Subject: Rail shuttle for structural parts

Hello,

We are an integrator of storage systems. A customer stores welded, painted structural parts on stands in lanes either side of an aisle. We need a mother-child rail shuttle with a lift table: the mother runs along the aisle, and the child leaves her sideways, goes under a load, raises it and brings it back. We expect to order twenty a year, each adapted to its site.

**Load.** 1,500 kg. The undersides rest 1,350 mm above the floor. The child must pass below with at least 100 mm to spare and lift the part at least 200 mm clear. The way between the stands is 1,500 mm wide. Parts need soft support over at least 1,000 mm along the aisle by 700 mm across, and must stay up if the power fails.

**Site.** The aisle has 18 kg/m rails at 1,120 mm centres, 90 mm high. The vehicle may be 3,200 mm long and 1,800 mm wide. Include a length of track that gives the mother 1,500 mm of travel, and one lane on the right, whose load position is 2,020 mm from the aisle's centre. All of it has to fit a delivery of 3,600 kg.

**Duty.** Indoors, two shifts, thirty transfers an hour from one lane to another. The mother should reach 1 m/s and the child 0.5 m/s. The supply along the aisle is 380 V three-phase, 4.6 kW. No cable may lie across the aisle or in a lane.

**Safety.** People can walk into the aisle. Personnel protection must reach PL d to ISO 13849-1, and the child must never roll off where there is no lane.

**Price.** We aim at 90,000 euros for a vehicle with this track and lane. Processes and suppliers are up to you.

Regards

---

**What has to be moved**

I estimate the mother at 1,310 kg and the empty child with its table at 1,290 kg. With 1,500 kg on it, the child weighs 2,790 kg and the whole vehicle 4,100 kg. In the aisle each of the mother's wheels carries 4,100 × 9.81 / 4 = 10 kN.

The hard case is the child leaving. Its axles are unsprung, so on uneven rails the middle one may carry everything, 27.4 kN, at the end of the mother's rails. That is 795 mm from her centre and 235 mm outside her wheels. It tips her with 27.4 × 0.235 = 6.4 kN m, against 12.9 × 0.56 = 7.2 kN m from her own weight. The margin is small, so a claw at each corner hooks under the rail head.

**A well between two cabinets**

The electrics could go under the child or at the mother's ends. Cabinets 500 mm high under the deck would raise it from 290 to 745 mm and the lowered pads from 1,190 to 1,645 mm, which is too high for loads at 1,350. So the child stands in a well between two end cabinets. This costs length: 2,900 mm over the bumpers.

**Crossing a 10 mm gap**

The mother's cross rails and the lane's rails are 120 × 20 mm C45 flats at 980 mm centres. Servo positioning alone would leave the guide bars out of line by whatever the stop error is. Instead, a 40 mm pin on each side of the mother runs out into a notch in the lane's dock. Its tapered nose catches an error of about 8 mm, and the notch then leaves 0.2 mm a side, less than the 0.5 mm play of the child's cam followers on the guide bar.

The child has three axles 508 mm apart. A 50:1 reducer drives one end axle and a chain the middle one, so a driven axle is on a rail whenever the other is at the gap. If the middle axle does all the work at peak, the chain pulls 352 N m / 50.7 mm = 6.9 kN; a 10B chain breaks at about 22 kN.

The axles are 50 mm C45. With 13.7 kN on a wheel 87 mm outside the bearing's balls, the moment is 1,190 N m. That gives 97 MPa in the plain shaft and 111 MPa at the sprocket's keyway.

**Keeping the child aboard**

The cross rails are open at both ends. A lock pin and the drive's brake hold the child. Behind them a 25 mm steel chock stands up through the deck on each side, held up by its own heavy tail. Only a ramp on the floor before a lane turns it down, so no electrical fault can open it. In the lane's mouth a gate does the same job until the docking pin tips it. The child's buffers take 350 J of motion and 220 J from the drive's push, with about 13 kN.

Sideways the guide bar holds the child; if it tore, little but the lock pin would. An aisle buffer stops the mother with 17 kN, of which the loaded child puts 17 × 2,790 / 4,100 = 11.6 kN on the bar, 5.8 kN near each end. The bar stands on a 20 mm cross plate, so its screws have a lever of only 10 mm and must hold 5.8 × 53 / 10 = 31 kN near each end. A tube on three M8 screws would put 27 kN on an end screw, which yields at 23 kN. It would also bend some 60 mm of its 4 mm foot with 7.1 kN × 11.5 mm, or 510 MPa. So the mother's bar is solid, with a 15 mm foot under the heads of five M10 screws. The foot sees under 30 MPa; an end screw gets 23 kN and, in class 8.8, yields at 37 kN. The lane's bar, which no such strike reaches, is a tube.

**Raising the table**

The load and the moving lift parts weigh 18 kN. A scissor with 700 mm arms starting from 100 mm height needs a horizontal push of about 18 / tan 8.2° = 125 kN. Four upright screws need 4.5 kN each, and the child's body is deep enough for them.

Thirty transfers an hour allow 120 s each. At 30 mm/s the 400 mm stroke takes 13 s. Two strokes, four crossings and eight pin movements make about 59 s.

Lifting takes 18 kN × 0.03 m/s = 540 W. Trapezoidal screws would hold by themselves, but at about 35% efficiency they would use the whole 1.5 kW motor. I choose 40 × 10 ball screw jacks and a spring brake. One motor drives all four through 16:1 gearing, which keeps them in step and saves three servos. It offers 35 kN. Each jack is rated 25 kN, so one could hold the whole load.

Four 50 mm columns in bronze bushes take side loads. When the child hits a buffer, each gets 2.1 kN at up to 400 mm above its guide: 850 N m, or 70 MPa.

**Travel drives**

The mother has a 3 kW servo on a 40:1 reducer, with a universal-joint shaft to each rear wheel. Her 270 mm wheels give 2.65 kN and 1.06 m/s. The child's 1 kW servo and 160 mm wheels give 1.75 kN and 0.50 m/s. Both can accelerate at about 0.6 m/s² at rated force.

The mother's wheels are plain. Rollers on both sides of the right rail guide her, so errors in the gauge don't pinch a flange. Her 50 mm wheel shafts see at most 19.8 kN as the child leaves: 9.9 kN × 69 mm gives 64 MPa at the key.

**Plate and sheet for twenty a year**

Twenty vehicles don't pay for dies, and the price aim rules out much machining. The frames are welded from laser-cut S235 plate, mostly 20 mm; the mother's girders and cross plates slot together first. The 3,600 kg limit leaves room for this one stout thickness. Cabinets and hood are mostly 2 mm DC01 sheet, flat, bent or rolled. The mother's bearing housings are milled from block; castings would need a pattern and the same boring.

Machining goes where alignment needs it. The child's base plate gets its gearbox seats milled after welding, in one set-up with the side plates' top edges. Wheels are hardened 42CrMo4. The table carries eleven NBR pads.

Motors, reducers, jacks, bearings, chain, buffers, bellows, scanners and controls are bought.

**Power and signals**

A trailing cable to the child would have to cross the aisle's edge, so the child has a 48 V, 100 Ah battery, charged through contacts in the well. Thirty raises an hour take about 60 Wh at the table, out of 4,800 Wh. The mother collects 380 V from a conductor bar.

The charger runs only while the mother stands, to spare the supply. An hour's 120 crossings take at most 1,750 N × 2.02 m × 120 = 118 Wh at the wheels. With the raises, at 60% efficiency, that makes 300 Wh, and the child's controls add about 110 Wh. The pin movements alone give the 1.2 kW charger 16 s in every 120 s, or 160 Wh an hour. So two shifts of eight hours draw the battery down by at most 16 × 250 = 4,000 Wh, and with the supply left on the night refills it in about four hours.

The cars talk by radio; 200 ms of silence stops both. Cables to the hatches and the table's sensor hang in loops, clipped at both ends. There are no hoses.

**Assembly and service**

The mother's frame is welded and painted, then gets its docking pins from the sides, its chocks from above, its reducer and wheel sets from below, and last the decks, rails and cabinets. On the child, running gear comes first. Gearboxes and jacks are lined up from the middle outward, bolted and dowelled. Columns and tubes are tightened with the lift right down, where they align themselves; the guides' screws are reached through holes in the head frame.

Four hatches open the cabinets. The child's panels unscrew, and its battery slides out over the sill.

**Against the brief**

- Payload: lift met by calculation for a centred load, 35 kN against 18 kN; an off-centre one is to be tested. Axles and shafts aren't shown yet: fatigue at their keyways, with torque and an off-centre load, must be worked out before release. The mother's frame with the loaded child at its edge is to be tested; I expect it to sink about 1.4 mm there, and the lane's rail ends are ramped for that.
- Speeds: met, 1.06 and 0.50 m/s.
- Passing below: met, 160 mm. Lifting clear: met, 240 mm.
- Way between stands: met, the child is 1,356 mm wide over grilles and button guards.
- Support: met, 1,170 × 780 mm over the pads.
- Vehicle: met, 2,900 × 1,632 mm over bumpers and grilles.
- Rails, aisle travel and lane position: met, 1,120, 1,500 and 2,020 mm. Only the station at the lane has its two sensor flags; each further station needs a pair.
- Thirty transfers: met on paper, with 61 s each for the aisle, acceleration and checks.
- Two shifts: met with a new battery, 4,000 of 4,800 Wh at worst. Worn to 80% it holds 3,840 Wh, and must be replaced before that or charged between shifts.
- Load held without power: by the brake, to be tested.
- Supply: met at the motor's rated power. Motor, charger and 24 V supply deliver 4.44 kW together before losses, so at 90% efficiency they would draw 4.44 / 0.9 = 4.9 kW, over the 4.6 kW allowed. The controller therefore holds charging back while the mother drives, which leaves 3.24 / 0.9 = 3.6 kW. At its 6.6 kN peak the drive would deliver 6.6 kW at 1 m/s, before losses, so its driver needs a power limit, which isn't in the model yet.
- No loose cable: met.
- PL d: scanners and controllers are rated for it; the complete functions are to be validated.
- Child kept aboard: chocks fitted, to be tested at full load. Before release the guide bar and its screws must pass a test of an aisle buffer strike.
- Delivery mass: met. I estimated 3,040 kg; the pieces add up to 3,245 kg.
- Price: not costed. Die-free plate work, one lift motor and bought units serve it.

Weak spots that stay open: the unsprung axles, until their fatigue sum is done; antennas only 12 mm below the lowered pads; and a lane buffer that passes 3 mm under the child's skirt. If tolerances and sagging parts can use up this room, the antennas must be shortened and the skirt notched.

design.py (build123d, millimetres) builds the pieces and their assembly, and ends with product, the parts list, where each made piece names the folder of its shop programs. Its other words: bodies: what moves as one, the first standing still; joins: how the copies of a body hold; joints: a tree, each at 0 in the pose drawn; after: joints that move first; lifts_off: kept on by its weight, or free to be pulled out; stops: copies that meet at the end of a range; couples: gears, screws, belts and cables; followers: pushed along until they touch; springs: their two ends; cables: drawn only; order: each copy with the way it comes from, and how far; show: about six seconds of the product at work; stands: false if it is held, hung or bolted down; mounted: what a wall, door or bench holds; comes_out: pulls right out; slings: cloth or cord fast to two bodies; carries: the load of its use; yearly: how many are made in a year; spec: the ratings, loads, sizes and flows of such a product; drives: what moves each axis; tools: tool points with their payload. Part 1 of 6:

FILE: design.py
"""Mother-child rail shuttle with a lift table.

The mother runs along y, the child along x. Body panels are drawn from the middle of their car, on the floor;
the cabinet is drawn at the +y end and turned round for the front.
"""

from collections import defaultdict
from contextlib import contextmanager
from functools import cache
from itertools import product as grid
from math import acos, asin, atan2, cos, degrees, hypot, pi, radians, sin, tan

from build123d import *


# Stock
SHEET, HATCH_SHEET, STOUT_SHEET, RIB_T, PLATE, THICK_PLATE = 2, 1.5, 3, 6, 20, 25
PITCH = {3: 0.5, 4: 0.7, 5: 0.8, 6: 1, 8: 1.25, 10: 1.5, 12: 1.75, 14: 2, 16: 2}
CLEAR = {3: 3.4, 4: 4.5, 5: 5.5, 6: 6.6, 8: 9, 10: 11, 12: 13.5, 16: 17.5}
KEYS = {19: (6, 6, 3.5), 20: (6, 6, 3.5), 22: (6, 6, 3.5), 40: (12, 8, 5), 50: (14, 9, 5.5)}  # DIN 6885: width, height, depth in the shaft
MESH = 0.3
PANEL_HOLE = 22.3  # IEC 60947-5-1 control hole
RIVET_NUTS = {5: (7, 11), 6: (9, 13), 8: (11, 16)}  # hole, length when set
SMALL_WAY, CABLE_WAY, GIRDER_WAY, GROMMET_PRESS = 14, 30, 40, 0.6  # holes for rubber grommets, and their interference
CLIP_REACH = 25  # a clipped cable's height over its wall

# Track and lane
GAUGE, RAIL_TOP, RAIL_HEAD, RAIL_FOOT = 1120, 90, 40, 80  # 18 kg/m light rail
TRACK_Y, AISLE_RUN, AISLE_OVERRUN = (-1550, 3050), 1500, 50  # the overrun lies between the last station and the buffer
LANE_GAP, LANE_RUN, LANE_OVERRUN, STAND_FOOT, STAND_PITCH, STANDS = 10, 2020, 20, 10, 365, 6
CONDUCTOR_X, CONDUCTOR_TOP, CONDUCTOR_POLES, COLLECTOR_X = 90, 105, (34, 50, 66, 82), 120  # the bar's open face and its slots' heights
FLAG_W, FLAG_TOP, FLAG_SCREW, OVERTRAVEL = 30, 50, 25, 20
# Hydraulic buffers: height of the axis, stroke, length, body, head, rod. The mother's takes 2000 J with 17 kN, so the load stays on its pads
TRACK_BUFFER = (75, 150, 420, 60, 50, 28)
LANE_BUFFER = (362, 50, 215, 40, 20, 14)  # stops the child against its own drive; the body passes under the skirt, the small head over the guide bar
# The child carries one for each way, which meets a shut gate or chock: 350 J at full speed and 220 J from the drive at its peak, with 13 kN
GATE_BUFFER, GATE_LUG_X = (345, 50, 215, 40, 30, 14), (35, 120)
BUFFER_SCREW, BUFFER_FLANGE_T = 28, 10
NOSE_TOP = 358  # of gates and chocks: under the child's axles, in the way of its buffers
# The gate at the lane's mouth, in x and z; the docking pin pushes the boss on its tail
GATE_PIVOT, GATE_BOSS_X, GATE_BOSS_D, GATE_NOSE_X, GATE_ARM_Z, GATE_PIN_D, GATE_HOLE = (800, 54), 786, 24, (1350, 1400), (226, 286), 16, 16.25
GATE_SLOT_TOP, GATE_NOTCH_LOW, GATE_CHEEK_T, GATE_GAP, GATE_STRUT = 254, 120, 10, PLATE + 2, ((1200, 70), (1000, 256))
CHOCK_RAMP, RAMP_FLAT, RAMP_SLOPE, RAMP_TOE, RAMP_GAP = (20, 85), 60, 5, 40, 5  # on the floor before each lane: height of its toes and its top; it rises 1 in 5

# Mother's frame
HALF_W, HALF_L, CORNER = 800, 1310, 50
FRAME_LOW, FRAME_TOP, DECK = 155, 245, 290
SIDE_W, SIDE_WALL = 50, 4
SIDE_IN = HALF_W - SHEET - SIDE_W
WELL_SCREW_Y, END_STRIP_SCREW_Y, STRIP_SCREW_Z = [230 * k for k in range(-3, 4)], (815, 1030, 1245), 232
STRIP_SCREW_Y = [*WELL_SCREW_Y, *[s * y for s in (-1, 1) for y in END_STRIP_SCREW_Y]]
GRID_TOP = DECK - STOUT_SHEET
GRID_MID = (FRAME_LOW + GRID_TOP) / 2
GIRDER_END = HALF_L - PLATE
INNER_GIRDER, OUTER_GIRDER, SLOT = 390, 680, PLATE + 1
CHILD_GAUGE, WELL_EDGE = 980, 755
CROSS_Y = (-WELL_EDGE, -CHILD_GAUGE / 2, 0, CHILD_GAUGE / 2, WELL_EDGE)
RAIL_SCREW_X = [STAND_PITCH * k for k in range(-2, 3)]
DUCT_X, DUCT_D, GIRDER_WAY_Y = 280, 70, (-620, 120, 620)  # cable ways: mains and charging at +x, 24 V and signals at -x
CROSS_RAIL_L, CROSS_RAIL_W, CROSS_RAIL_T = 1590, 120, 20
STAND_X = [CROSS_RAIL_L + LANE_GAP + RAIL_SCREW_X[0] + STAND_PITCH * k for k in range(STANDS)]
LANE_X = sum(STAND_X) / STANDS
GUIDE_BAR_L, GUIDE_BAR_W, GUIDE_BAR_H, GUIDE_BAR_FOOT, ACCESS_HOLE = 1540, 40, 60, 15, 18
# Lead-ins. The loaded mother's edge sinks 1.4 and never rises, so only the lane's rail is ramped by as much; a wheel dips 1.1 at the joint
BAR_TAPER, CROSS_RAIL_RAMP, LANE_RAIL_RAMP, LEAD_IN_ANGLE = 30, 3, 20, 4
KEEL_Z, TOOTH_HALF, TOOTH_LOW = (125, 195), 40, 45  # the buffer lug
FLOOR_SCREW_Y, WHEEL_COVER, WHEEL_COVER_FLANGE = 850, (48, 136, 58), 26  # half width, half length, height
HOME_FLAG_AT, EDGE_SENSOR_AT = (STAND_X[2] - LANE_RUN, 325), (640, 50)
END_PLATE_W, END_PLATE_LOW, END_SCREW_X, END_SCREW_Z = 216, 115, 67, (202, 134)
CLAW_T, CLAW_LOW = 12, 32
SILL_BAR_T, SILL_SCREW_X, SILL_SCREW_Z = 8, (235, 470, 730), 270
HANGER_Y, HANGER_W, HANGER_T, HANGER_LOW = 700, 80, 6, 58
CARRIER_L, CARRIER_T, CARRIER_Z, CARRIER_GAP, CARRIER_BOLT_X = 890, 40, (165, 230), 65, 300
CARRIER_MID = sum(CARRIER_Z) / 2
BUMPER_L, BUMPER_SCREW_X = 830, (-360, -120, 120, 360)
CHILD_BUMPER_L, CHILD_BUMPER_DEEP, CHILD_BUMPER_Z, CHILD_BUMPER_SCREW_Y = 1240, 70, 407, (-520, -180, 180, 520)
BUMPER_LEAD_X, CHILD_BUMPER_LEAD_Y, LEAD_HOLE = -200, 310, 12.5
BUMPER_HOOD_T, SPACER_D = 6, 50
DUCT_COVER_Y, DUCT_COVER_X = (560, 740), (400, 790)

# Mother's running gear, from the wheel's centre with +x outward
WHEELBASE, WHEEL_D, WHEEL_W, HUB_D, HUB_HALF = 2200, 270, 70, 74, 55
AXLE_Z = RAIL_TOP + WHEEL_D / 2
SEAT_D, BEARING_D, BEARING_W = 50, 90, 28  # sealed spherical roller bearing BS2-2210
HOUSING_W, HOUSING_FOOT, FOOT_T, FOOT_BOLT = 36, 100, 22, 82
HOUSING_H = GRID_TOP - AXLE_Z
HOUSING_OUT = HUB_HALF + BEARING_W
HOUSING_MID = HOUSING_OUT - HOUSING_W / 2
COVER_D, COVER_T, COVER_PCD = 120, 8, 106
SHOULDER_D, FOOT_HOLE, WHEEL_KEY_L, STUB_KEY_L = 82, 14, 70, 70
NUT_THREAD, COLLAR_W, STUB_D, STUB_L = 45, 16, 40, 80  # KM9 round nut, M45 x 1.5
CARDAN_HUB_D, CLAMP_SCREWS, CLAMP_SEAT, CLAMP_GAP = 80, (20, 28), 12, 1  # the cardan shaft's half-shell hub
BOX_X = (INNER_GIRDER - GAUGE / 2, OUTER_GIRDER - GAUGE / 2)
PAD_HALF, RIB_Y, RIB_H = GIRDER_END - WHEELBASE / 2, 150, 40
ADJUSTER_Z = HOUSING_H - 13
ROLLER_D, ROLLER_W, ROLLER_Y, ROLLER_PLAY, ROLLER_SCREW_Y = 140, 26, 120, 1, (115, 165)
ROLLER_X = (RAIL_HEAD + ROLLER_D) / 2 + ROLLER_PLAY
REDUCER_HALF, REDUCER_TOP, REDUCER_BOLTS, MOTHER_RATIO, CRADLE_HALF = 70, 150, (92, 65), 40, 130
COLLECTOR_SCREWS = [(COLLECTOR_X + dx, 185) for dx in (-30, 30)]

# Servo motors: flange, body length, pilot, bolt circle, bolt, shaft, shaft length
TRAVEL_SERVO = (130, 280, 110, 145, 8, 22, 50)
LIFT_SERVO = (130, 225, 110, 145, 8, 22, 50)
CHILD_SERVO = (80, 195, 70, 90, 6, 19, 35)

# Cabinets
CAB_BACK, CAB_TOP, CAB_SHOULDER, CAB_KNEE = 772, 745, 1155, 465
CAB_LINE = [(CAB_BACK, CAB_TOP), (CAB_SHOULDER, CAB_TOP), (HALF_L, CAB_KNEE), (HALF_L, FRAME_TOP)]
BAY_X = (86, 714)
HATCH_MID, HATCH_W = sum(BAY_X) / 2, BAY_X[1] - BAY_X[0] - 6
TOP_RAIL_W, TOP_RAIL_H, TOP_RAIL_WALL, SILL_TOP, SILL_DEEP, KEEPER_TOP = 40, 25, 2.5, 320, 34, 345
HATCH_TOP, HATCH_SUNK, HATCH_LOW, HATCH_OPEN = 722, 13, 326, 80
HINGE_Y, HINGE_Z, HINGE_X, HINGE_SCREW_X, HINGE_LEAF = CAB_BACK + TOP_RAIL_W + 7.5, HATCH_TOP + 7.5, 225, 20, 22
HATCH_BACK = HINGE_Y + 6.5
LATCH_Z, CAM_T, BUFFER_SQUEEZE = 369, 4, 0.5
HANDLE_HALF, HANDLE_BAR, HANDLE_OUT, HANDLE_DROP = 52, 8, 28, 28
SEAL_T, SEAL_LAP, SEAL_SQUEEZE = 8, 15, 0.5
STRUT_FOOT, STRUT_HEAD, STRUT_OFF, HATCH_RIB_OFF, HATCH_RIB_LOW = (1255, 400), (980, 700), 24, 5, 360  # gas springs and ribs
POST_T, EYE_X = 25, 738
WALL_SCREW_X, WALL_SCREW_Z = 770, (315, 505, 700)
GRILLE, GRILLE_T, GRILLE_SCREWS, FAN_HOLE = 168, 16, 140, 122
FAN_AT, STOP_AT, POCKET, POCKET_DEEP = (957, 612), (1156, 478), 88, 42
VENT_AT, VENT_PITCH, VENT_SLOT = (958, 620), (93, 23), (48, 9)
BEACON_Y = 865
# On the control hatch: across from its middle, and up the slope from its knee
SCREEN_AT, SCREEN, SCREEN_HOLE, SCREEN_SCREWS = (58, 178), (238, 178), (206, 146), (222, 162)
ISOLATOR_AT, ISOLATOR, ISOLATOR_SCREWS = (-200, 180), 100, 68
BUTTON_X, BUTTON_UP = [-190 + 100 * k for k in range(5)], 52
SCANNER_Z, GUARD_DEEP, GUARD_H, CANOPY_H, EAR_X, EAR_Z, GLAND_Z = 260, 90, 62, 122, 64, 14, 40
SCANNER_W, SCANNER_MID, SCANNER_DEEP, SCANNER_GLAND, SHIM_T = 104, 50, 70, 7, 1
GUARD_W = SCANNER_W + 2 * (SHIM_T + STOUT_SHEET)

# Child's body
CHILD_X, CHILD_Y, CHILD_CORNER = 740, 660, 75
SKIRT_LOW, WAIST, LEDGE, KNEE, ROOF, SHOULDER = 385, 500, 575, 925, 1005, 85
GROOVE, CHILD_SCANNER_Z, NOTCH_HALF = 40, 448, 82
END_BAY, SIDE_BAY, RECESS, RECESS_LOW, PANEL_KNEE = 380, 340, 24, 638, 914
END_PANEL_TOP, SIDE_PANEL_TOP = 555, 552
PANEL_SCREW_Z, PANEL_SCREW_IN, PANEL_POST = (665, 888), 15, (30, 8, 262)
CHILD_GRILLE_AT, CHILD_STOP_X, ANTENNA_AT = (540, 763), 555, (515, 803)
CHILD_BEACON, CHILD_EYE = (550, 455), (408, 522)
ANTENNA_L = 375
ANTENNA_HOLE, ANTENNA_PLATE = 16.5, (120, 180, 5)

# Child's frame and running gear
# The axles are unsprung, so the middle one is sized to carry the whole loaded child: 13.7 kN a wheel, 97 MPa
CHILD_WHEEL_D, CHILD_WHEEL_W, CROWN, AXLE_D, CHILD_HUB_D, END_WASHER_T, CHILD_RATIO = 160, 60, 0.2, 50, 70, 6, 50
CHILD_AXLE_Z = DECK + CROSS_RAIL_T + CHILD_WHEEL_D / 2
CHAIN_PITCH, CHAIN_ROLLER, TEETH, CHAIN_Y, SPROCKET_HUB_D = 15.875, 10.16, 20, 225, 80  # ISO 606 10B-1
AXLE_PITCH = 32 * CHAIN_PITCH
SPROCKET_R = CHAIN_PITCH / 2 / sin(pi / TEETH)
AXLE_X = (-AXLE_PITCH, 0, AXLE_PITCH)
AXLE_HALF, WHEEL_FLOAT = (CHILD_GAUGE + CHILD_WHEEL_W) / 2, 1
CASE_AT, CASE_HALF_W, CASE_DEEP, CASE_CHEEK_T, CASE_FLANGE = (AXLE_PITCH / 2, CHAIN_Y + 13), 35, 68, 4, 30  # the chain's case
CASE_HALF_L = AXLE_PITCH / 2 + CASE_DEEP
BASE_X, BASE_Y, BASE = 690, 425, WAIST - STOUT_SHEET
SIDE_LOW, TOWER_X, BULKHEAD_T = 318, 392, 12
WELD_SPARE = 2  # milled off the welded frame in one set-up: at the seats of jacks and gearboxes, and on the side plates' top edges
TOP = ROOF - SHEET
TOP_X, TOP_Y, TOP_SCREW_X = 440, 546, (-360, -120, 120, 360)
FLANGE, FLANGE_BOLTS, FLANGE_T = 143, 111, 16  # UCF210
CHILD_DRIVE_Y, CHILD_REDUCER_TOP, CHILD_REDUCER_HALF, ARM_PCD = -220, 130, 50, 100
ARM_EYE, ARM_T, ARM_BUSH = (-200, 40), 12, (10, 25, 24)  # the torque arm's eye from the axle; its bush's bore, outside and length
CHARGE_AT, CHARGE_TOP, CHARGE_SCREW = (130, -325), 330, 68  # the plate passes between the child's reducer and its bearings
FOLLOWER_D, FOLLOWER_W, FOLLOWER_STUD, FOLLOWER_SHANK = 52, 24, 41, 24  # KR52 cam follower
FOLLOWER_X, FOLLOWER_PLAY, FOLLOWER_BAR = 640, 0.5, (40, 160, 122)
FOLLOWER_Y = (GUIDE_BAR_W + FOLLOWER_D) / 2 + FOLLOWER_PLAY
APRON_WINDOW, APRON_SCREWS = (650, 450), (670, (-380, -130, 130, 380))
BATTERY, BATTERY_X, BATTERY_SCREWS, BATTERY_LUG_T = (210, 480, 260), -508, (70, 260), 5
TRAY_TOP, TRAY_HALF, TRAY_SCREWS = RECESS_LOW + 2, (108, 290), (70, 312)  # the battery slides out level over the sill
SENSOR_L, SENSOR_SCREW = 125, 32  # the position sensor

# The docking pins, one under each side of the mother, and the child's lock pin
PIN_D, PIN_RUN, PIN_GUIDE_D, PIN_GUIDE_L, LOCK_PIN_REACH, PIN_FLANGE_D, PIN_FLANGE_T, PIN_PCD = 40, 60, 62, 78, 126, 106, 45, 86
PIN_BUSH_D, PIN_BUSH_L, PIN_PLAY, PIN_THREAD = 48, 60, 0.05, 28
SOCKET_D, SOCKET_BORE, LOCK_SOCKET_L = 62, 44, 60
DOCK_W, DOCK_TOP, DOCK_NOTCH, DOCK_CHAMFER, DOCK_FACE = 240, 135, (40.4, 40), 2, 740  # the notch leaves 0.2 a side along the aisle, and 6 under the pin for the frame's sag
BUSH_PRESS, BUSH_CLOSES = 0.08, 0.07  # a bronze bush's interference, and how far its bore closes in the seat
TIP_SENSOR, TIP_SENSOR_SPOT, TIP_SENSOR_GRIP, TIP_SENSOR_SCREWS = (26, 40, 12), 10, 8, [(-7, 20), (7, 20)]
TIP_SENSOR_GAP = 2  # half its range: the sensor lies flat under the frame, and the pin's height sets the gap
DOCK_AT, LOCK_AT = (-115, FRAME_LOW - TIP_SENSOR[2] - TIP_SENSOR_GAP - PIN_D / 2), (-130, 112)
PIN_HANGER_X, PIN_HANGER_Y, PIN_HANGER_Z = OUTER_GIRDER - 1.5 * PLATE, (-225, -55), (72, 230)
DOCK_SENSOR_Y, DOCK_SENSOR_GAP, HOME_SENSOR_Z, HOME_SENSOR_GAP, TIP_SENSOR_X = -195, 8, 36, 2, 768

# The chocks that keep the child aboard, one inside each inner girder; in y and z, all but the pivot from the pivot
CHOCK_PIVOT, CHOCK_ROLLER, CHOCK_NOSE_W, CHOCK_TAIL, CHOCK_PLAY = (-255, 185), (-100, -128), 50, 190, 1
CHOCK_STOP_R, CHOCK_STOP_HOLE, KEEPER_H, CHOCK_RIB_H, CHOCK_SLOT_Y = 70, 50, 80, 50, (-145, -33)
CHOCK_X = INNER_GIRDER - PLATE / 2 - CHOCK_PLAY - THICK_PLATE / 2
KEEPER_X, CHOCK_RAMP_X = [CHOCK_X - (THICK_PLATE + PLATE) / 2 - gap for gap in (CHOCK_PLAY, RAMP_GAP)]

# Lift
STROKE, HEAD_LOW, HEAD_X, HEAD_Y = 400, 1463, 340, 408
BELLOWS_X, BELLOWS_Y, FOLDS, FOLD_DEEP, BELLOWS_FRAME_T, CUFF_T = 365, 437, 8, 24, 8, 6
THROAT = (318, 385)
CUFF_SCREWS = [(sx * x, sy * y) for x, y in ((328, 90), (328, 275), (130, 398)) for sx, sy in grid((-1, 1), repeat=2)]
TABLE_X, TABLE_Y, TABLE_T, TABLE_TUBE, TABLE_WALL = 440, 620, 12, 50, 4
BEARER_Y, BEARER_W = (-340, 0, 340), 90
TABLE_LOW = HEAD_LOW + 2 * THICK_PLATE
TABLE_TOP = TABLE_LOW + TABLE_TUBE + TABLE_T
PAD_T, PAD_W, SHORT_PAD, LONG_PAD = 15, 70, 120, 270
PAD_SUNK = 5  # the screws' heads lie so far under the rubber's face
SHORT_PADS = [(sx * 330, y) for y in (-550, -130, 270, 550) for sx in (-1, 1)]
LONG_PADS = [(0, y) for y in (-440, 270, 550)]
LOAD_SENSOR_AT = (-60, -220)
# Lift drive and guides
JACK_X, JACK_Y, COLUMN_Y, LINE_H, LINE_D = 255, 195, 325, 50, 20
JACK_HALF, SIDE_BOX_HALF, MAIN_BOX_HALF, LINE_STUB, MAIN_BOX_TOP = 55, 45, 50, 32, 120
JACK_BOLTS, SIDE_BOX_BOLTS, MAIN_BOX_BOLTS = (40, 68), (36, 58), (74, 36)
JACK_FOOT, SIDE_BOX_FOOT, MAIN_BOX_FOOT, SEAT_ROOM, SEAT_CORNER = (110, 160), (94, 138), (170, 100), 3, 10
LINE_Z, COUPLING_SLIP = BASE - WELD_SPARE + LINE_H, LINE_STUB + 4  # a case slides so far along its seat into its coupling
DOWEL_D, DOWEL_L, JACK_DOWELS, SIDE_BOX_DOWELS, MAIN_BOX_DOWELS = 5, 24, [(0, -68), (0, 68)], [(-18, 58), (18, 58)], [(-74, 0), (74, 0)]
SCREW_D, LEAD, SCREW_TOP = 40, 10, 1098
NUT_LOW, NUT_FLANGE_D, NUT_FLANGE_T, NUT_PCD = 1003, 120, 16, 100
LIFT_TUBE_D, LIFT_TUBE_WALL, RING_T, RING_STOCK = 76.1, 5, 12, 15  # the rings are faced once they are welded on
COLUMN_D, GUIDE_D, GUIDE_L, GUIDE_FLANGE_D, GUIDE_FLANGE_T, GUIDE_PCD, BUSH_D, BUSH_L = 50, 76, 280, 114, 15, 96, 60, 60
SPOT_DEEP, GUIDE_SPOT_D, COLUMN_SPOT_D, TUBE_SPOT_D = 1, 116, 80, 122  # the milled seats in the top plate and the head plate
COLUMN_PLAY, NIPPLE_Z, DRIVER_HOLE, GUIDE_DRIVER_HOLE = 0.2, 880, 10, 20
GUIDE_SEAT, HEAD_SEAT = TOP - SPOT_DEEP, HEAD_LOW + SPOT_DEEP
GUIDE_TOP = HEAD_SEAT - STROKE
GUIDE_LOW = GUIDE_TOP - GUIDE_L
WASHER_D, WASHER_T, LIMIT_GAP = 90, 10, 2.5
LIMIT_Z = (GUIDE_LOW - WASHER_T / 2, GUIDE_LOW - WASHER_T / 2 - STROKE)

# Electrical plates, from their middle
CAB_PANEL, CAB_PANEL_Z, CAB_PANEL_SCREWS = (1570, 320), 545, (1540, 240)
CHILD_PANEL, CHILD_PANEL_AT, CHILD_PANEL_SCREWS = (540, 400), (140, 760), (510, 370)
DIN_L, DIN_SCREW = 460, 215
CAB_DIN_AT, CHILD_DIN_AT = [(-400, 0), (400, 0)], [(0, 110), (0, -100)]
CAB_BOARD_AT, CHILD_BOARD_AT = (-95, 0), (170, 5)
BOARD, BOARD_HOLES, BOARD_T, STANDOFF = (100, 70), (90, 60), 1.6, 12
DRIVE_AT, DRIVE_SCREW, TERMINAL_PITCH = (95, 0), 112, 15
BOARD_TERMINAL_X, BOARD_TERMINAL_Y = (-30, 0, 28), 28.5
FRAME_EARTH, HATCH_EARTH, SHELL_EARTH, WALL_EARTH = (200, 185), (-100, 230), (0, 960), (-560, 340)
PLATE_EARTHS = [(-640, -110), (640, -110), (-95, -110)]
# Leads that leave a hatch: across from its middle, diameter
HATCH_LEADS = {"earth": (HATCH_EARTH[0], 6)}
CONSOLE_LEADS = HATCH_LEADS | {"mains in": (ISOLATOR_AT[0] - 15, 10), "mains out": (ISOLATOR_AT[0] + 15, 10), "screen": (0, 6), "buttons": (BUTTON_X[4], 6)}
# Where cables pass the cabinets' floors, in the rear cabinet's frame
FLOOR_WAYS = {
    "front": [(-185, 825), (360, 840), (-110, 850), (-360, 850), (340, 825), (245, 885), (275, 870), (305, 910), (215, 910), (185, 910), (BUMPER_LEAD_X, 1265),
              (250, 810), (220, 810), (190, 810), (160, 810)],
    "rear": [(275, 850), (245, 850), (310, 825), (215, 860), (-275, 840), (-305, 840), (-245, 870), (-335, 825), (BUMPER_LEAD_X, 1265),
             (-220, 855), (-190, 855), (-160, 855), (345, 845)],
}
MOTOR_WAY = (35, 528)  # through the bulkhead
PLUS_CLIP_X, PLUS_CLIP_Z = (-350, 0, 350), 545  # the battery's plus lead, along the side plate
HATCH_CLIP_Y, PLATE_CLIP_Z, TABLE_CROSS_Y, TABLE_CLIP_AT = 1082, 650, 170, (60, -280)

X, Y, Z = Vector(1, 0, 0), Vector(0, 1, 0), Vector(0, 0, 1)
CUT = Mode.SUBTRACT
SIGNS = list(grid((-1, 1), repeat=2))


# ---------------------------------------------------------------- Features

PLANES = {"x": (Plane.YZ, X), "y": (Plane.XZ, Y), "z": (Plane.XY, Z)}


def corners(x, y, at=(0, 0)):
    return [(at[0] + sx * x, at[1] + sy * y) for sx, sy in SIGNS]


def square(size, at=(0, 0)):
    return corners(size / 2, size / 2, at)


def bolt_circle(pcd, at=(0, 0)):
    return square(pcd * cos(pi / 4), at)


def bolt_cross(pcd, at=(0, 0)):
    """A bolt circle turned by 45 degrees."""
    return [(at[0] + x, at[1] + y) for r in span(pcd / 2) for x, y in ((r, 0), (0, r))]


def mirrored(half):
    """The points of a symmetric outline, from those of its +x half."""
    return [*half, *[(-x, y) for x, y in half[::-1] if x]]


def outline(points, radii=None):
    """A polygon; radii: {corner: radius}."""
    with BuildSketch() as sketch:
        Polygon(*points, align=None)
        for corner, radius in (radii or {}).items():
            fillet(sketch.vertices().sort_by_distance(corner)[0], radius)
    return sketch.sketch


def oblong(w, h, r=0, *centres):
    with BuildSketch() as sketch:
        with Locations(*(centres or [(0, 0)])):
            RectangleRounded(w, h, r) if r else Rectangle(w, h)
    return sketch.sketch


def discs(d, *centres):
    with BuildSketch() as sketch:
        with Locations(*(centres or [(0, 0)])):
            Circle(d / 2)
    return sketch.sketch


def hexagon(across):
    with BuildSketch() as sketch:
        RegularPolygon(across / 2, 6, major_radius=False)
    return sketch.sketch


def inset(line, by):
    """The line moved to its right, by one distance or by one for each of its straights."""
    points = [Vector(p) for p in line]
    by = by if isinstance(by, tuple) else (by,) * (len(line) - 1)
    normals = [(b - a).normalized().cross(Z) for a, b in zip(points, points[1:])]
    out = [points[0] + normals[0] * by[0]]
    for p, m, n, a, b in zip(points[1:], normals, normals[1:], by, by[1:]):
        c = m.dot(n)
        out.append(p + (m * (a - b * c) + n * (b - a * c)) / (1 - c * c))
    return [(p.X, p.Y) for p in (*out, points[-1] + normals[-1] * by[-1])]


def folded(line, t, radius=None):
    """The section of a bent sheet that lies to the right of the line; the inside radius is one thickness unless given."""
    other, radii, radius = inset(line, t), {}, radius or t
    for a, p, b, q in zip(line, line[1:], line[2:], other[1:]):
        right = (Vector(p) - Vector(a)).cross(Vector(b) - Vector(p)).Z < 0
        radii |= {p: radius + t * right, q: radius + t * (not right)}
    return outline([*line, *other[::-1]], radii)


def prism(sketch, axis, start, end, mode=Mode.ADD, on=Location()):
    """Extrudes a sketch along an axis; it is drawn in (y, z), (x, z) or (x, y)."""
    plane, way = PLANES[axis]
    extrude(on * Pos(way * start) * plane.location * sketch, end - start, dir=turned(on, way), mode=mode)


def turned(frame, way):
    return (frame * Pos(way)).position - frame.position


def block(xs, ys, zs, mode=Mode.ADD):
    with Locations(tuple(sum(v) / 2 for v in (xs, ys, zs))):
        Box(*(abs(b - a) for a, b in (xs, ys, zs)), mode=mode)


def span(half):
    return -half, half


def rod(d, axis, start, end, *centres):
    prism(discs(d, *centres), axis, start, end)


def holes(d, axis, start, end, *centres, on=Location()):
    prism(discs(d, *centres), axis, start, end, CUT, on)


def sunk_holes(m, *spots, under=0):
    """Through holes countersunk for ISO 10642 screws, whose heads lie so far under the face."""
    with Locations(*spots):
        CounterSinkHole(CLEAR[m] / 2, 1.12 * m + under, counter_sink_angle=90)


def lead_ins(length, run, axis, edge, across):
    """Tapers both ends of a bar that lies along x, on the face at this y (axis z) or z (axis y)."""
    drop, out = run * tan(radians(LEAD_IN_ANGLE)), -1 if edge < 0 else 1
    for s in (-1, 1):
        prism(outline([(s * (length / 2 - run), edge), (s * length / 2, edge), (s * length / 2, edge - out * drop)]), axis, *across, CUT)


def spun(points, axis="z", mode=Mode.ADD):
    """Revolves (radius, place along the axis) about that axis."""
    way = PLANES[axis][1]
    revolve(Plane((0, 0, 0), z_dir=way).location * Plane.XZ.location * outline(points), Axis((0, 0, 0), way), mode=mode)


def sleeve(bore, d, start, end, c=0.5):
    """The section of a ring with all four edges broken."""
    r, big = bore / 2, d / 2
    return [(r, start + c), (r + c, start), (big - c, start), (big, start + c), (big, end - c), (big - c, end), (r + c, end), (r, end - c)]


def tube(w, h, wall, axis, start, end):
    prism(oblong(w, h, 1.5 * wall), axis, start, end)
    prism(oblong(w - 2 * wall, h - 2 * wall, 0.5 * wall), axis, start, end, CUT)


def key_outline(d, length, axis, middle):
    with BuildSketch() as sketch:
        with Locations((middle, 0) if axis == "x" else (0, middle)):
            SlotOverall(length, KEYS[d][0], rotation=0 if axis == "x" else 90)
    return sketch.sketch


def key_seat(d, length, axis, middle):
    """A milled keyway on top of a lying shaft."""
    prism(key_outline(d, length, axis, middle), "z", d / 2 - KEYS[d][2], d, CUT)


def key_top(d):
    return d / 2 - KEYS[d][2] + KEYS[d][1]


def fitted_key(d, axis, start, end):
    """The key that a bought shaft comes with."""
    prism(oblong(KEYS[d][0], key_top(d), 0, (0, key_top(d) / 2)), axis, start, end)


def keyed_bore(d, axis, start, end):
    holes(d, axis, start, end)
    prism(oblong(KEYS[d][0], key_top(d) + 0.3, 0, (0, key_top(d) / 2 + 0.15)), axis, start, end, CUT)


def facing(point, way):
    return Plane(tuple(point), z_dir=way).location


# ---------------------------------------------------------------- Standard parts

SCREW_HEADS = {
    "ISO4762": {3: (5.5, 3, 2.5), 4: (7, 4, 3), 5: (8.5, 5, 4), 6: (10, 6, 5), 8: (13, 8, 6), 10: (16, 10, 8), 12: (18, 12, 10), 14: (21, 14, 12), 16: (24, 16, 14)},
    "ISO7380": {4: (7.6, 2.2, 2.5), 5: (9.5, 2.75, 3), 6: (10.5, 3.3, 4), 8: (14, 4.4, 5)},
    "ISO10642": {6: (13.44, 3.72, 4), 8: (17.92, 4.96, 5), 10: (22.4, 6.2, 6)},
    "ISO4017": {12: (18, 7.5, 0)},
    "ISO4026": {8: (8, 0, 4)},
}


def screw_size(code):
    standard, size = code.split(" M")
    return standard, *map(int, size.split("x"))


@cache
def make_screw(code):
    standard, m, length = screw_size(code)
    d, k, key = SCREW_HEADS[standard][m]
    shank = [(0, -length), (m / 2 - 0.5, -length), (m / 2, 0.5 - length)]
    head = {"ISO4762": [(m / 2, 0), (d / 2, 0), (d / 2, 0.9 * k), (0.45 * d, k), (0, k)],
            "ISO7380": [(m / 2, 0), (d / 2, 0), (d / 2, 0.15 * k), (0.43 * d, 0.5 * k), (0.24 * d, k), (0, k)],
            "ISO10642": [(m / 2, -k), (d / 2, 0), (0, 0)]}.get(standard, [(m / 2, 0), (0, 0)])
    top = head[-1][1]
    with BuildPart() as part:
        spun(shank + head)
        if key:
            prism(hexagon(key), "z", top - 0.55 * (k or m), top, CUT)
        else:
            prism(hexagon(d), "z", 0, k)
    return part.part


def nut(m, across, high):
    with BuildPart() as part:
        prism(hexagon(across), "z", 0, high)
        holes(m, "z", 0, high)
    return part.part


@cache
def make_ring_nut():
    return nut(22, 27, 6)


@cache
def make_antenna_nut():
    return nut(16, 24, 8)


@cache
def make_lock_nut():
    return nut(12, 18, 6)


@cache
def make_earth_nut():
    return nut(6, 10, 5.2)


@cache
def make_sensor_nut():
    return nut(18, 24, 4)


@cache
def make_dowel():
    with BuildPart() as part:
        rod(DOWEL_D, "z", 0, DOWEL_L)
    return part.part


@cache
def make_grease_nipple():
    """DIN 71412 A, M6."""
    with BuildPart() as part:
        spun([(0, -5.5), (3, -5.5), (3, 0), (2, 0), (2, 6), (3.25, 7.5), (2, 10), (0, 10)])
        prism(hexagon(7), "z", 0, 3)
    return part.part


@cache
def make_rivet_nut(m):
    d, length = RIVET_NUTS[m]
    with BuildPart() as part:
        rod(d, "z", -length, 0)  # its flush head and the bulge behind the wall are not drawn
        holes(m, "z", -length, 0)
        holes(d - 1.2, "z", m + 1 - length, 0)
    return part.part


@cache
def make_grommet(d, wall):
    r, bore, lip = (d + GROMMET_PRESS) / 2, d / 2 - 1.5, d / 2 + min(3, d / 10)
    with BuildPart() as part:
        spun([(bore, -wall), (r - 0.6, -wall), (r, 1 - wall), (r, 0), (lip, 0), (lip, 1.5), (bore + 1, 1.5), (bore, 0.5)])
    return part.part


@cache
def make_cable_clip(d):
    """A tie on a bonded stand-off; the cable runs along y."""
    with BuildPart() as part:
        prism(oblong(20, 20, 3), "z", 0, 2)
        block(span(3), span(3), (2, CLIP_REACH))
        rod(d + 3.4, "y", -3, 3, (0, CLIP_REACH))
        holes(d + 0.4, "y", -3, 3, (0, CLIP_REACH))
    return part.part


@cache
def make_key(d, length):
    with BuildPart() as part:
        prism(key_outline(d, length, "x", 0), "z", d / 2 - KEYS[d][2], key_top(d))
    return part.part


@cache
def make_eye_bolt():
    """DIN 580 M16."""
    with BuildPart() as part:
        spun([(0, -27), (7, -27), (8, -26), (8, 0), (17.5, 0), (17.5, 6), (11, 12), (0, 12)])
        with Locations(Pos(0, 0, 32) * Rot(90, 0, 0)):
            Torus(24.5, 7)
    return part.part


SERVO_PLUGS, PLUG_L = {"power": (26, 0.56), "brake": (16, 0.75), "encoder": (18, 0.93)}, 22


def servo_case(size):
    """Flange on z = 0, shaft toward -z; stator, then brake, then encoder cap; plugs at +x."""
    flange, length, pilot, pcd, bolt, shaft, _ = size
    half, cut = flange / 2, 0.31 * flange
    with BuildPart() as part:
        prism(oblong(flange, flange, 8), "z", 0, 12)
        rod(pilot, "z", -4, 0)
        prism(outline(mirrored([(half - cut, -half), (half, cut - half), (half, half - cut), (half - cut, half)])), "z", 12, 0.66 * length)
        rod(0.94 * flange, "z", 0.66 * length, 0.86 * length)
        rod(0.74 * flange, "z", 0.86 * length, length)
        for d, along in SERVO_PLUGS.values():
            rod(d, "x", 0, half + PLUG_L, (0, along * length))
        holes(CLEAR[bolt], "z", 0, 12, *bolt_circle(pcd))
        spun(rotor_section(size, 0.05, -4), mode=CUT)
    return part.part


def rotor_section(size, play, start):
    flange, length, shaft = size[0], size[1], size[5] / 2 + play
    drums = [(0.28 * flange, 26, 0.6 * length), (0.36 * flange, 0.74 * length, 0.78 * length), (0.22 * flange, 0.9 * length, 0.92 * length)]
    steps = [p for r, a, b in drums for p in ((shaft, a - play), (r + 10 * play, a - play), (r + 10 * play, b + play), (shaft, b + play))]
    return [(0, start), (shaft, start), *steps[:-1], (0, steps[-1][1])]


def servo_rotor(size):
    """Shaft with its key, magnet drum, brake disc and encoder disc."""
    with BuildPart() as part:
        spun(rotor_section(size, 0, -size[6]))
        fitted_key(size[5], "z", 2 - size[6], -10)
    return part.part


def motor_seat(size, top):
    """The reducer's flange under a servo, with the recess for its pilot and the bolt holes."""
    flange, _, pilot, pcd, bolt, _, _ = size
    prism(oblong(flange, flange, 8), "z", top - 20, top)
    holes(pilot + 0.05, "z", top - 5, top)
    holes(bolt, "z", top - 20, top, *bolt_circle(pcd))


def input_section(top, low, play=0.0):
    return [(0, low - play), (20 + play, low - play), (20 + play, top - 28 - play), (26 + play, top - 28 - play), (26 + play, top - 16 + play),
            (20 + play, top - 16 + play), (20 + play, top - 6 + 20 * play), (0, top - 6 + 20 * play)]


def input_hub(size, top, low):
    """A reducer's pinion with the keyed hub for the motor's shaft."""
    with BuildPart() as part:
        spun(input_section(top, low))
        keyed_bore(size[5], "z", top - size[6], top)
    return part.part


def gear_section(shaft, ends, d, width, play=0.0, middle=0.0):
    """A shaft with its gear wheel drawn as a drum; with play, the room for both."""
    r, big, a, b = shaft / 2 + play, d / 2 + 10 * play, middle - width / 2 - play, middle + width / 2 + play
    return [(0, ends[0]), (r, ends[0]), (r, a), (big, a), (big, b), (r, b), (r, ends[1]), (0, ends[1])]


# ---------------------------------------------------------------- Track and lane: the store's


@cache
def make_floor_rail():
    head = RAIL_HEAD / 2
    points = mirrored([(RAIL_FOOT / 2, 0), (RAIL_FOOT / 2, 7), (5, 16), (5, 58), (head, 63), (head, RAIL_TOP)])
    with BuildPart() as part:
        prism(outline(points, {p: 4 for p in points[5:7]}), "y", *TRACK_Y)
    return part.part


def buffer_body(size):
    """Along y; the plunger's face is y = 0, and its axis z = 0."""
    _, stroke, length, body, _, plunger = size
    rod(body, "y", stroke + 10, length)
    holes(plunger + 0.1, "y", stroke + 10, 2 * stroke + 40)


def buffer_plunger(size):
    _, stroke, _, _, head, plunger = size
    with BuildPart() as part:
        spun([(0, 0), (head / 2 - 2, 0), (head / 2, 2), (head / 2, 10), (plunger / 2, 10), (plunger / 2, stroke + 40), (0, stroke + 40)], "y")
    return part.part


@cache
def make_track_buffer():
    high, stroke, length = TRACK_BUFFER[:3]
    with BuildPart() as part:
        prism(outline([(stroke + 30, -high), (length + 100, -high), (length + 100, 12 - high), (length, 0), (stroke + 30, 0)]), "x", -20, 20)
        block((-50, 50), (stroke + 10, length + 100), (-high, 12 - high))
        buffer_body(TRACK_BUFFER)
    return part.part


@cache
def make_track_buffer_plunger():
    return buffer_plunger(TRACK_BUFFER)


def flanged_buffer(size):
    length, body = size[2:4]
    with BuildPart() as part:
        prism(oblong(body + 4, 2 * BUFFER_SCREW + 20, 4), "y", length - BUFFER_FLANGE_T, length)
        buffer_body(size)
        holes(CLEAR[8], "y", length - BUFFER_FLANGE_T, length, *[(0, z) for z in span(BUFFER_SCREW)])
    return part.part


@cache
def make_lane_buffer():
    return flanged_buffer(LANE_BUFFER)


@cache
def make_lane_buffer_plunger():
    return buffer_plunger(LANE_BUFFER)


@cache
def make_conductor_bar():
    """Its slots open sideways, under a hood; x = 0 is their face."""
    along = 0, AISLE_RUN + 500
    with BuildPart() as part:
        prism(outline([(-30, 0), (10, 0), (10, 6), (0, 6), (0, CONDUCTOR_TOP - 10), (12, CONDUCTOR_TOP - 10), (12, CONDUCTOR_TOP - 6), (-30, CONDUCTOR_TOP)]), "y", *along)
        prism(oblong(12, 8, 0, *[(-6, z) for z in CONDUCTOR_POLES]), "y", *along, CUT)
    return part.part


GATE_CHEEK_LOW, GATE_CHEEK_TOP, GATE_BACK = 30, 110, STAND_X[0] + PLATE / 2
GATE_REST = Vector(STAND_X[1] + PLATE / 2, GATE_NOTCH_LOW) - Vector(GATE_PIVOT)
GATE_END = degrees(asin((GATE_ARM_Z[0] - GATE_PIVOT[1]) / GATE_REST.length) - atan2(GATE_REST.Y, GATE_REST.X))  # its arm meets the notch's floor, 2 degrees past open


def stand():
    block(span(PLATE / 2), span(CHILD_GAUGE / 2 + CROSS_RAIL_W / 2), (STAND_FOOT, DECK))
    prism(oblong(220, 100, 30, *[(y, 100) for y in span(360)]), "x", *span(PLATE), CUT)
    holes(8, "z", DECK - 28, DECK, *[(0, y) for y in CROSS_Y[1:4]])


@cache
def make_lane_stand():
    with BuildPart() as part:
        stand()
        holes(8, "z", DECK - 28, DECK, *[(0, HOME_FLAG_AT[1] + y) for y in span(FLAG_SCREW)])
    return part.part


@cache
def make_dock_stand():
    """The lane's first stand; the gate and its cheeks pass through it."""
    wide = GATE_GAP / 2 + GATE_CHEEK_T + 0.25
    with BuildPart() as part:
        stand()
        block(span(PLATE), (DOCK_AT[0] - wide, DOCK_AT[0] + wide), (GATE_CHEEK_LOW, GATE_SLOT_TOP), CUT)
    return part.part


@cache
def make_gate_stand():
    """The lane's second stand; its notch guides the gate's arm."""
    wide = GATE_GAP / 2 + 1
    with BuildPart() as part:
        stand()
        block(span(PLATE), (DOCK_AT[0] - wide, DOCK_AT[0] + wide), (GATE_NOTCH_LOW, DECK), CUT)
    return part.part


@cache
def make_dock_socket():
    """Stands under the mother's side, and is so wide that a pin which misses its notch stalls on it. From its top edge; y = 0 is its face toward the aisle."""
    half, deep = DOCK_NOTCH[0] / 2, DOCK_NOTCH[1]
    with BuildPart() as part:
        block(span(DOCK_W / 2), (0, PLATE), (GATE_CHEEK_LOW - DOCK_TOP, 0))
        prism(outline(mirrored([(half + DOCK_CHAMFER, 0), (half, DOCK_CHAMFER), (half, PLATE)])), "z", -deep, 0, CUT)
    return part.part


@cache
def make_dock_brace():
    """From each end of the dock's socket to the first stand."""
    with BuildPart() as part:
        block((DOCK_FACE + PLATE, STAND_X[0] - PLATE / 2), span(PLATE / 2), (GATE_CHEEK_LOW, GATE_CHEEK_TOP))
    return part.part


@cache
def make_gate_cheek():
    """Carries the dock's socket, the gate's pivot and its gas spring, and braces the first stand against the second."""
    front, back, top, toe = DOCK_FACE + PLATE, STAND_X[1] - PLATE / 2, GATE_SLOT_TOP - 2, DOCK_TOP - DOCK_NOTCH[1] - 5
    points = [(front, GATE_CHEEK_LOW), (back, GATE_CHEEK_LOW), (back, GATE_CHEEK_TOP), (GATE_BACK + 200, GATE_CHEEK_TOP), (GATE_BACK + 20, top), (GATE_BACK - 30, top),
              (HALF_W + 10, toe), (front, toe)]
    with BuildPart() as part:
        prism(outline(points, {points[3]: 20, points[6]: 10}), "y", *span(GATE_CHEEK_T / 2))
        holes(GATE_HOLE, "y", *span(GATE_CHEEK_T), GATE_PIVOT)
        holes(6, "y", *span(GATE_CHEEK_T), GATE_STRUT[0])
    return part.part


@cache
def make_gate():
    """Until the docking pin tips it down, its nose stands in the way of the child's buffer, which presses the gate's shoulder on the first stand.

    With that buffer right in, the child is still 75 clear of the mother's path; parked, it leaves the nose 285 to rise in.
    """
    x, (near, far), (low, top) = GATE_PIVOT[0], GATE_NOSE_X, GATE_ARM_Z
    heel, tail = GATE_CHEEK_LOW + 2, DOCK_AT[1] + GATE_BOSS_D / 2
    points = [(x - 26, heel), (GATE_BOSS_X, tail), (HALF_W + 10, tail), (GATE_BACK, low), (GATE_BACK, top), (near, top), (near, NOSE_TOP), (far, NOSE_TOP), (far, low),
              (GATE_BACK + 80, low), (x + 26, heel)]
    with BuildPart() as part:
        prism(outline(points, {points[0]: 15, points[5]: 15, points[8]: 20, points[9]: 40, points[10]: 15}), "y", *span(PLATE / 2))
        rod(GATE_BOSS_D, "y", *span(PLATE / 2), (GATE_BOSS_X, DOCK_AT[1]))
        holes(GATE_HOLE, "y", *span(PLATE), GATE_PIVOT)
        holes(6, "y", *span(PLATE), GATE_STRUT[1])
    return part.part


GATE_GRIP, CHOCK_GRIP = GATE_GAP + 2 * GATE_CHEEK_T, INNER_GIRDER - KEEPER_X + PLATE


@cache
def make_clevis_pin(grip):
    """From under its head."""
    r, groove, end = GATE_PIN_D / 2, -grip - 0.5, -grip - 8
    with BuildPart() as part:
        spun([(0, 4.5), (12.5, 4.5), (12.5, 0), (r, 0), (r, groove), (r - 2, groove), (r - 2, groove - 1.35), (r, groove - 1.35), (r, end + 1), (r - 1, end), (0, end)])
    return part.part


@cache
def make_gate_clip():
    """DIN 6799, 12."""
    with BuildPart() as part:
        rod(23, "z", 0, 1.3)
        holes(12, "z", 0, 1.3)
        prism(outline([(0, -5.2), (12, -7), (12, 7), (0, 5.2)]), "z", 0, 1.3, CUT)
    return part.part


@cache
def make_stand_foot():
    with BuildPart() as part:
        prism(oblong(100, CHILD_GAUGE + CROSS_RAIL_W + 60, 8), "z", 0, STAND_FOOT)
        holes(CLEAR[12], "z", 0, STAND_FOOT, *corners(30, CHILD_GAUGE / 2))
    return part.part


@cache
def make_station_flag():
    """What an inductive sensor sees: at a station, at the aisle's ends, and at the child's places on the mother and in the lane."""
    with BuildPart() as part:
        block(span(FLAG_W / 2), span(HANGER_W / 2), (-FLAG_TOP, 0))
        sunk_holes(8, *[(0, y) for y in span(FLAG_SCREW)])
    return part.part


@cache
def make_chock_ramp():
    """Each lane has one, which opens the mother's chock on that side while she stands before it."""
    low, top = CHOCK_RAMP
    foot = RAMP_FLAT / 2 + RAMP_SLOPE * (top - low)
    points = mirrored([(foot + RAMP_TOE, 0), (foot + RAMP_TOE, low), (foot, low), (RAMP_FLAT / 2, top)])
    with BuildPart() as part:
        prism(outline(points, {p: 100 for p in points[3:5]}), "x", *span(PLATE / 2))
        holes(CLEAR[8], "z", 0, low, *[(0, y) for y in span(foot + RAMP_TOE / 2)])
    return part.part


LANE_BUFFER_X = LANE_RUN + LANE_OVERRUN + FOLLOWER_X + FOLLOWER_BAR[0] / 2
LANE_STOP_X = LANE_BUFFER_X + LANE_BUFFER[2]


@cache
def make_lane_stop():
    """Behind the last stand, with its heel on the floor; it carries the lane's buffer."""
    front, toe, top = STAND_X[-1] + PLATE / 2, STAND_X[-1] + 60, LANE_BUFFER[0] + 45
    points = [(front, STAND_FOOT), (toe, STAND_FOOT), (toe, 0), (LANE_STOP_X + 60, 0), (LANE_STOP_X + 60, top), (LANE_STOP_X, top), (LANE_STOP_X, DECK - 5), (front, DECK - 5)]
    with BuildPart() as part:
        prism(outline(points, {points[4]: 20, points[6]: 20}), "y", *span(PLATE / 2))
        holes(8, "x", LANE_STOP_X, LANE_STOP_X + 24, *[(0, LANE_BUFFER[0] + z) for z in span(BUFFER_SCREW)])
    return part.part


# ---------------------------------------------------------------- Mother's frame: slotted together and welded

CHOCK_PINS = [CHOCK_PIVOT, (CHOCK_PIVOT[0] - CHOCK_STOP_R, CHOCK_PIVOT[1])]

def girder(inner):
    wheels = span(WHEELBASE / 2)
    with BuildPart() as part:
        block(span(PLATE / 2), span(GIRDER_END), (FRAME_LOW, GRID_TOP))
        prism(oblong(SLOT, GRID_TOP - FRAME_LOW, 0, *[(y, GRID_TOP) for y in CROSS_Y]), "x", *span(PLATE), CUT)
        holes(10, "z", FRAME_LOW, FRAME_LOW + 32, *[(0, s * (WHEELBASE / 2 + y)) for s in (-1, 1) for y in ROLLER_SCREW_Y])
        holes(6, "z", GRID_TOP - 18, GRID_TOP, *[(0, y) for y in span(FLOOR_SCREW_Y)])
        if inner:
            holes(GATE_HOLE, "x", *span(PLATE), *CHOCK_PINS)
            holes(GIRDER_WAY, "x", *span(PLATE), *[(y, GRID_MID) for y in GIRDER_WAY_Y])
            prism(oblong(88, 176, 43, *[(y, AXLE_Z - 44) for y in wheels]), "x", *span(PLATE), CUT)
    return part.part


@cache
def make_inner_girder():
    return girder(True)


@cache
def make_outer_girder():
    return girder(False)


def cross_plate(m):
    """m: the thread of the screws in its top edge."""
    with BuildPart() as part:
        block(span(SIDE_IN), span(PLATE / 2), (FRAME_LOW, GRID_TOP))
        prism(oblong(SLOT, GRID_TOP - FRAME_LOW, 0, *[(s * x, FRAME_LOW) for s in (-1, 1) for x in (INNER_GIRDER, OUTER_GIRDER)]), "y", *span(PLATE), CUT)
        holes(DUCT_D, "y", *span(PLATE), *[(x, GRID_MID) for x in span(DUCT_X)])
        holes(8, "y", *span(PLATE), *COLLECTOR_SCREWS)
        holes(6, "y", *span(PLATE), FRAME_EARTH)
        holes(m, "z", GRID_TOP - 28, GRID_TOP, *[(x, 0) for x in RAIL_SCREW_X])
    return part.part


@cache
def make_cross_plate():
    return cross_plate(8)


@cache
def make_middle_plate():
    """Under the guide bar, which has stronger screws."""
    return cross_plate(10)


@cache
def make_end_member():
    with BuildPart() as part:
        block(span(HALF_W - CORNER), (-PLATE, 0), (FRAME_LOW, FRAME_TOP))
        holes(10, "y", -PLATE, 0, *[(x + dx, END_SCREW_Z[0]) for x in span(GAUGE / 2) for dx in span(END_SCREW_X)])
        holes(CLEAR[12], "y", -PLATE, 0, *[(x, CARRIER_MID) for x in span(CARRIER_BOLT_X)])
        holes(CABLE_WAY, "y", -PLATE, 0, (BUMPER_LEAD_X, CARRIER_MID))
    return part.part


def side_tube(side):
    middle = (FRAME_LOW + FRAME_TOP) / 2
    with BuildPart() as part:
        tube(SIDE_W, FRAME_TOP - FRAME_LOW, SIDE_WALL, "y", *span(HALF_L - CORNER))
        holes(4, "x", 0, side * SIDE_W, *[(y, STRIP_SCREW_Z - middle) for y in STRIP_SCREW_Y])
        holes(4, "z", FRAME_LOW - middle, 0, *[(side * (TIP_SENSOR_X - SIDE_IN - SIDE_W / 2) + x, DOCK_AT[0] + y) for x, y in TIP_SENSOR_SCREWS])
    return part.part


@cache
def make_side_tube():
    return side_tube(-1)


@cache
def make_docking_tube():
    return side_tube(1)


def strip(start, end, screws):
    """A cover on the frame's side; the seams lie under the cabinets' back walls."""
    with BuildPart() as part:
        block(span(SHEET / 2), (start + 0.5, end - 0.5), (FRAME_LOW, FRAME_TOP))
        holes(CLEAR[4], "x", *span(SHEET), *[(y, STRIP_SCREW_Z) for y in screws])
    return part.part


@cache
def make_well_strip():
    return strip(*span(CAB_BACK), WELL_SCREW_Y)


@cache
def make_end_strip():
    return strip(CAB_BACK, HALF_L - CORNER, END_STRIP_SCREW_Y)


@cache
def make_frame_corner():
    with BuildPart() as part:
        with BuildSketch(Plane.XZ):
            with Locations((CORNER - SIDE_WALL, FRAME_LOW)):
                Rectangle(SIDE_WALL, FRAME_TOP - FRAME_LOW, align=Align.MIN)
        revolve(axis=Axis.Z, revolution_arc=90)
    return part.part


WHEEL_COVER_SCREWS = [(0, y) for y in span(WHEEL_COVER[1] + WHEEL_COVER_FLANGE - 10)]


@cache
def make_wheel_cover():
    """Closes the wheel's slot in its pad toward the cabinet; its corners are welded."""
    (x, y, high), relief = WHEEL_COVER, 2 * SHEET + 1
    hat = [(-y - WHEEL_COVER_FLANGE, SHEET), (-y, SHEET), (-y, high), (y, high), (y, SHEET), (y + WHEEL_COVER_FLANGE, SHEET)]
    with BuildPart() as part:
        prism(folded(hat, SHEET), "x", *span(x - relief))
        prism(folded([(-x, 0), (-x, high), (x, high), (x, 0)], SHEET), "y", *span(y - relief))
        holes(CLEAR[6], "z", 0, SHEET, *WHEEL_COVER_SCREWS)
    return part.part


FLOOR_SCREWS = [(s * x, FLOOR_SCREW_Y) for s in (-1, 1) for x in (INNER_GIRDER, OUTER_GIRDER)]


def cabinet_floor(end):
    """Parts a cabinet from the running gear and the track; it lies on the girders and the sill bar, round the wheel pads."""
    x, y, toe, thick = HALF_W - SHEET - 1, HALF_L - SHEET - 1, OUTER_GIRDER - PLATE / 2 - 1, (GRID_TOP, DECK)
    points = mirrored([(toe, CAB_BACK + 0.5), (toe, CAB_BACK + POST_T + 1), (x, CAB_BACK + POST_T + 1), (x, y)])
    with BuildPart() as part:
        prism(outline(points, {p: CORNER - SHEET - 1 for p in points[3:5]}), "z", *thick)
        prism(oblong(OUTER_GIRDER - INNER_GIRDER + PLATE + 2, 2 * PAD_HALF + 2, 0, *[(m, WHEELBASE / 2) for m in span((INNER_GIRDER + OUTER_GIRDER) / 2)]), "z", *thick, CUT)
        prism(oblong(PLATE + 2, 2 * PAD_HALF + 20, 0, *[(m, WHEELBASE / 2) for m, _ in FLOOR_SCREWS]), "z", *thick, CUT)  # round the welds at the pads' ends; those along their sides are dressed flush
        if end == "rear":
            prism(oblong(2 * INNER_GIRDER, 2 * CRADLE_HALF + 2, 0, (0, WHEELBASE / 2)), "z", *thick, CUT)
        holes(CLEAR[6], "z", *thick, *FLOOR_SCREWS)
        holes(SMALL_WAY, "z", *thick, *FLOOR_WAYS[end])
    return part.part


@cache
def make_front_floor():
    return cabinet_floor("front")


@cache
def make_rear_floor():
    return cabinet_floor("rear")


@cache
def make_wheel_pad():
    with BuildPart() as part:
        block((BOX_X[0] - PLATE / 2, BOX_X[1] + PLATE / 2), span(PAD_HALF), (0, THICK_PLATE))
        prism(oblong(WHEEL_W + 12, 256, 8), "z", 0, THICK_PLATE, CUT)
        holes(12, "z", 0, THICK_PLATE, *corners(HOUSING_MID, FOOT_BOLT))
        holes(6, "z", THICK_PLATE - 18, THICK_PLATE, *WHEEL_COVER_SCREWS)
    return part.part


@cache
def make_adjuster_rib():
    with BuildPart() as part:
        block((BOX_X[0] + PLATE / 2, BOX_X[1] - PLATE / 2), span(PLATE / 2), (HOUSING_H - RIB_H, HOUSING_H))
        holes(12, "y", *span(PLATE), *[(x, ADJUSTER_Z) for x in span(HOUSING_MID)])
    return part.part


@cache
def make_drive_cradle():
    with BuildPart() as part:
        block(span(INNER_GIRDER - PLATE / 2), span(CRADLE_HALF), (0, PLATE))
        prism(oblong(2 * REDUCER_HALF + 6, 186, 6), "z", 0, PLATE, CUT)
        holes(CLEAR[12], "z", 0, PLATE, *corners(*REDUCER_BOLTS))
    return part.part


@cache
def make_socket_bridge():
    """Between two cross plates, under the child's lock pin."""
    with BuildPart() as part:
        block(span(50), (PLATE / 2, CHILD_GAUGE / 2 - PLATE / 2), (-PLATE, 0))
        holes(18, "z", -PLATE, 0, (0, LOCK_AT[1]))
    return part.part


@cache
def make_pin_hanger():
    """On the outer girder's inner face; it carries a docking pin and the sensor that sees the dock."""
    thick = span(PLATE / 2)
    with BuildPart() as part:
        block(thick, PIN_HANGER_Y, PIN_HANGER_Z)
        fillet(part.edges().filter_by(Axis.X).group_by(Axis.Z)[0], 15)
        holes(PIN_GUIDE_D + 1, "x", *thick, DOCK_AT)
        holes(8, "x", *thick, *bolt_circle(PIN_PCD, DOCK_AT))
        holes(30, "x", *thick, (DOCK_SENSOR_Y, DOCK_AT[1]))
    return part.part


@cache
def make_chock_keeper():
    """Between two cross plates; with the inner girder it makes the fork in which a chock swings."""
    with BuildPart() as part:
        block(span(PLATE / 2), (CROSS_Y[1] + PLATE / 2, -PLATE / 2), (FRAME_LOW, FRAME_LOW + KEEPER_H))
        holes(GATE_HOLE, "x", *span(PLATE), *CHOCK_PINS)
    return part.part


@cache
def make_chock_rib():
    """Behind a chock's nose; it shares the blow between both girders."""
    with BuildPart() as part:
        block(span((OUTER_GIRDER - INNER_GIRDER - PLATE) / 2), span(PLATE / 2), (-CHOCK_RIB_H, 0))
    return part.part


CHOCK_SWING = 4 * degrees(asin((CHOCK_STOP_HOLE - GATE_PIN_D) / 4 / CHOCK_STOP_R))
CHOCK_OPEN = degrees(acos((CHOCK_PIVOT[1] - CHOCK_RAMP[1] - FOLLOWER_D / 2) / hypot(*CHOCK_ROLLER)) - atan2(-CHOCK_ROLLER[0], -CHOCK_ROLLER[1]))  # with its roller on a ramp's top
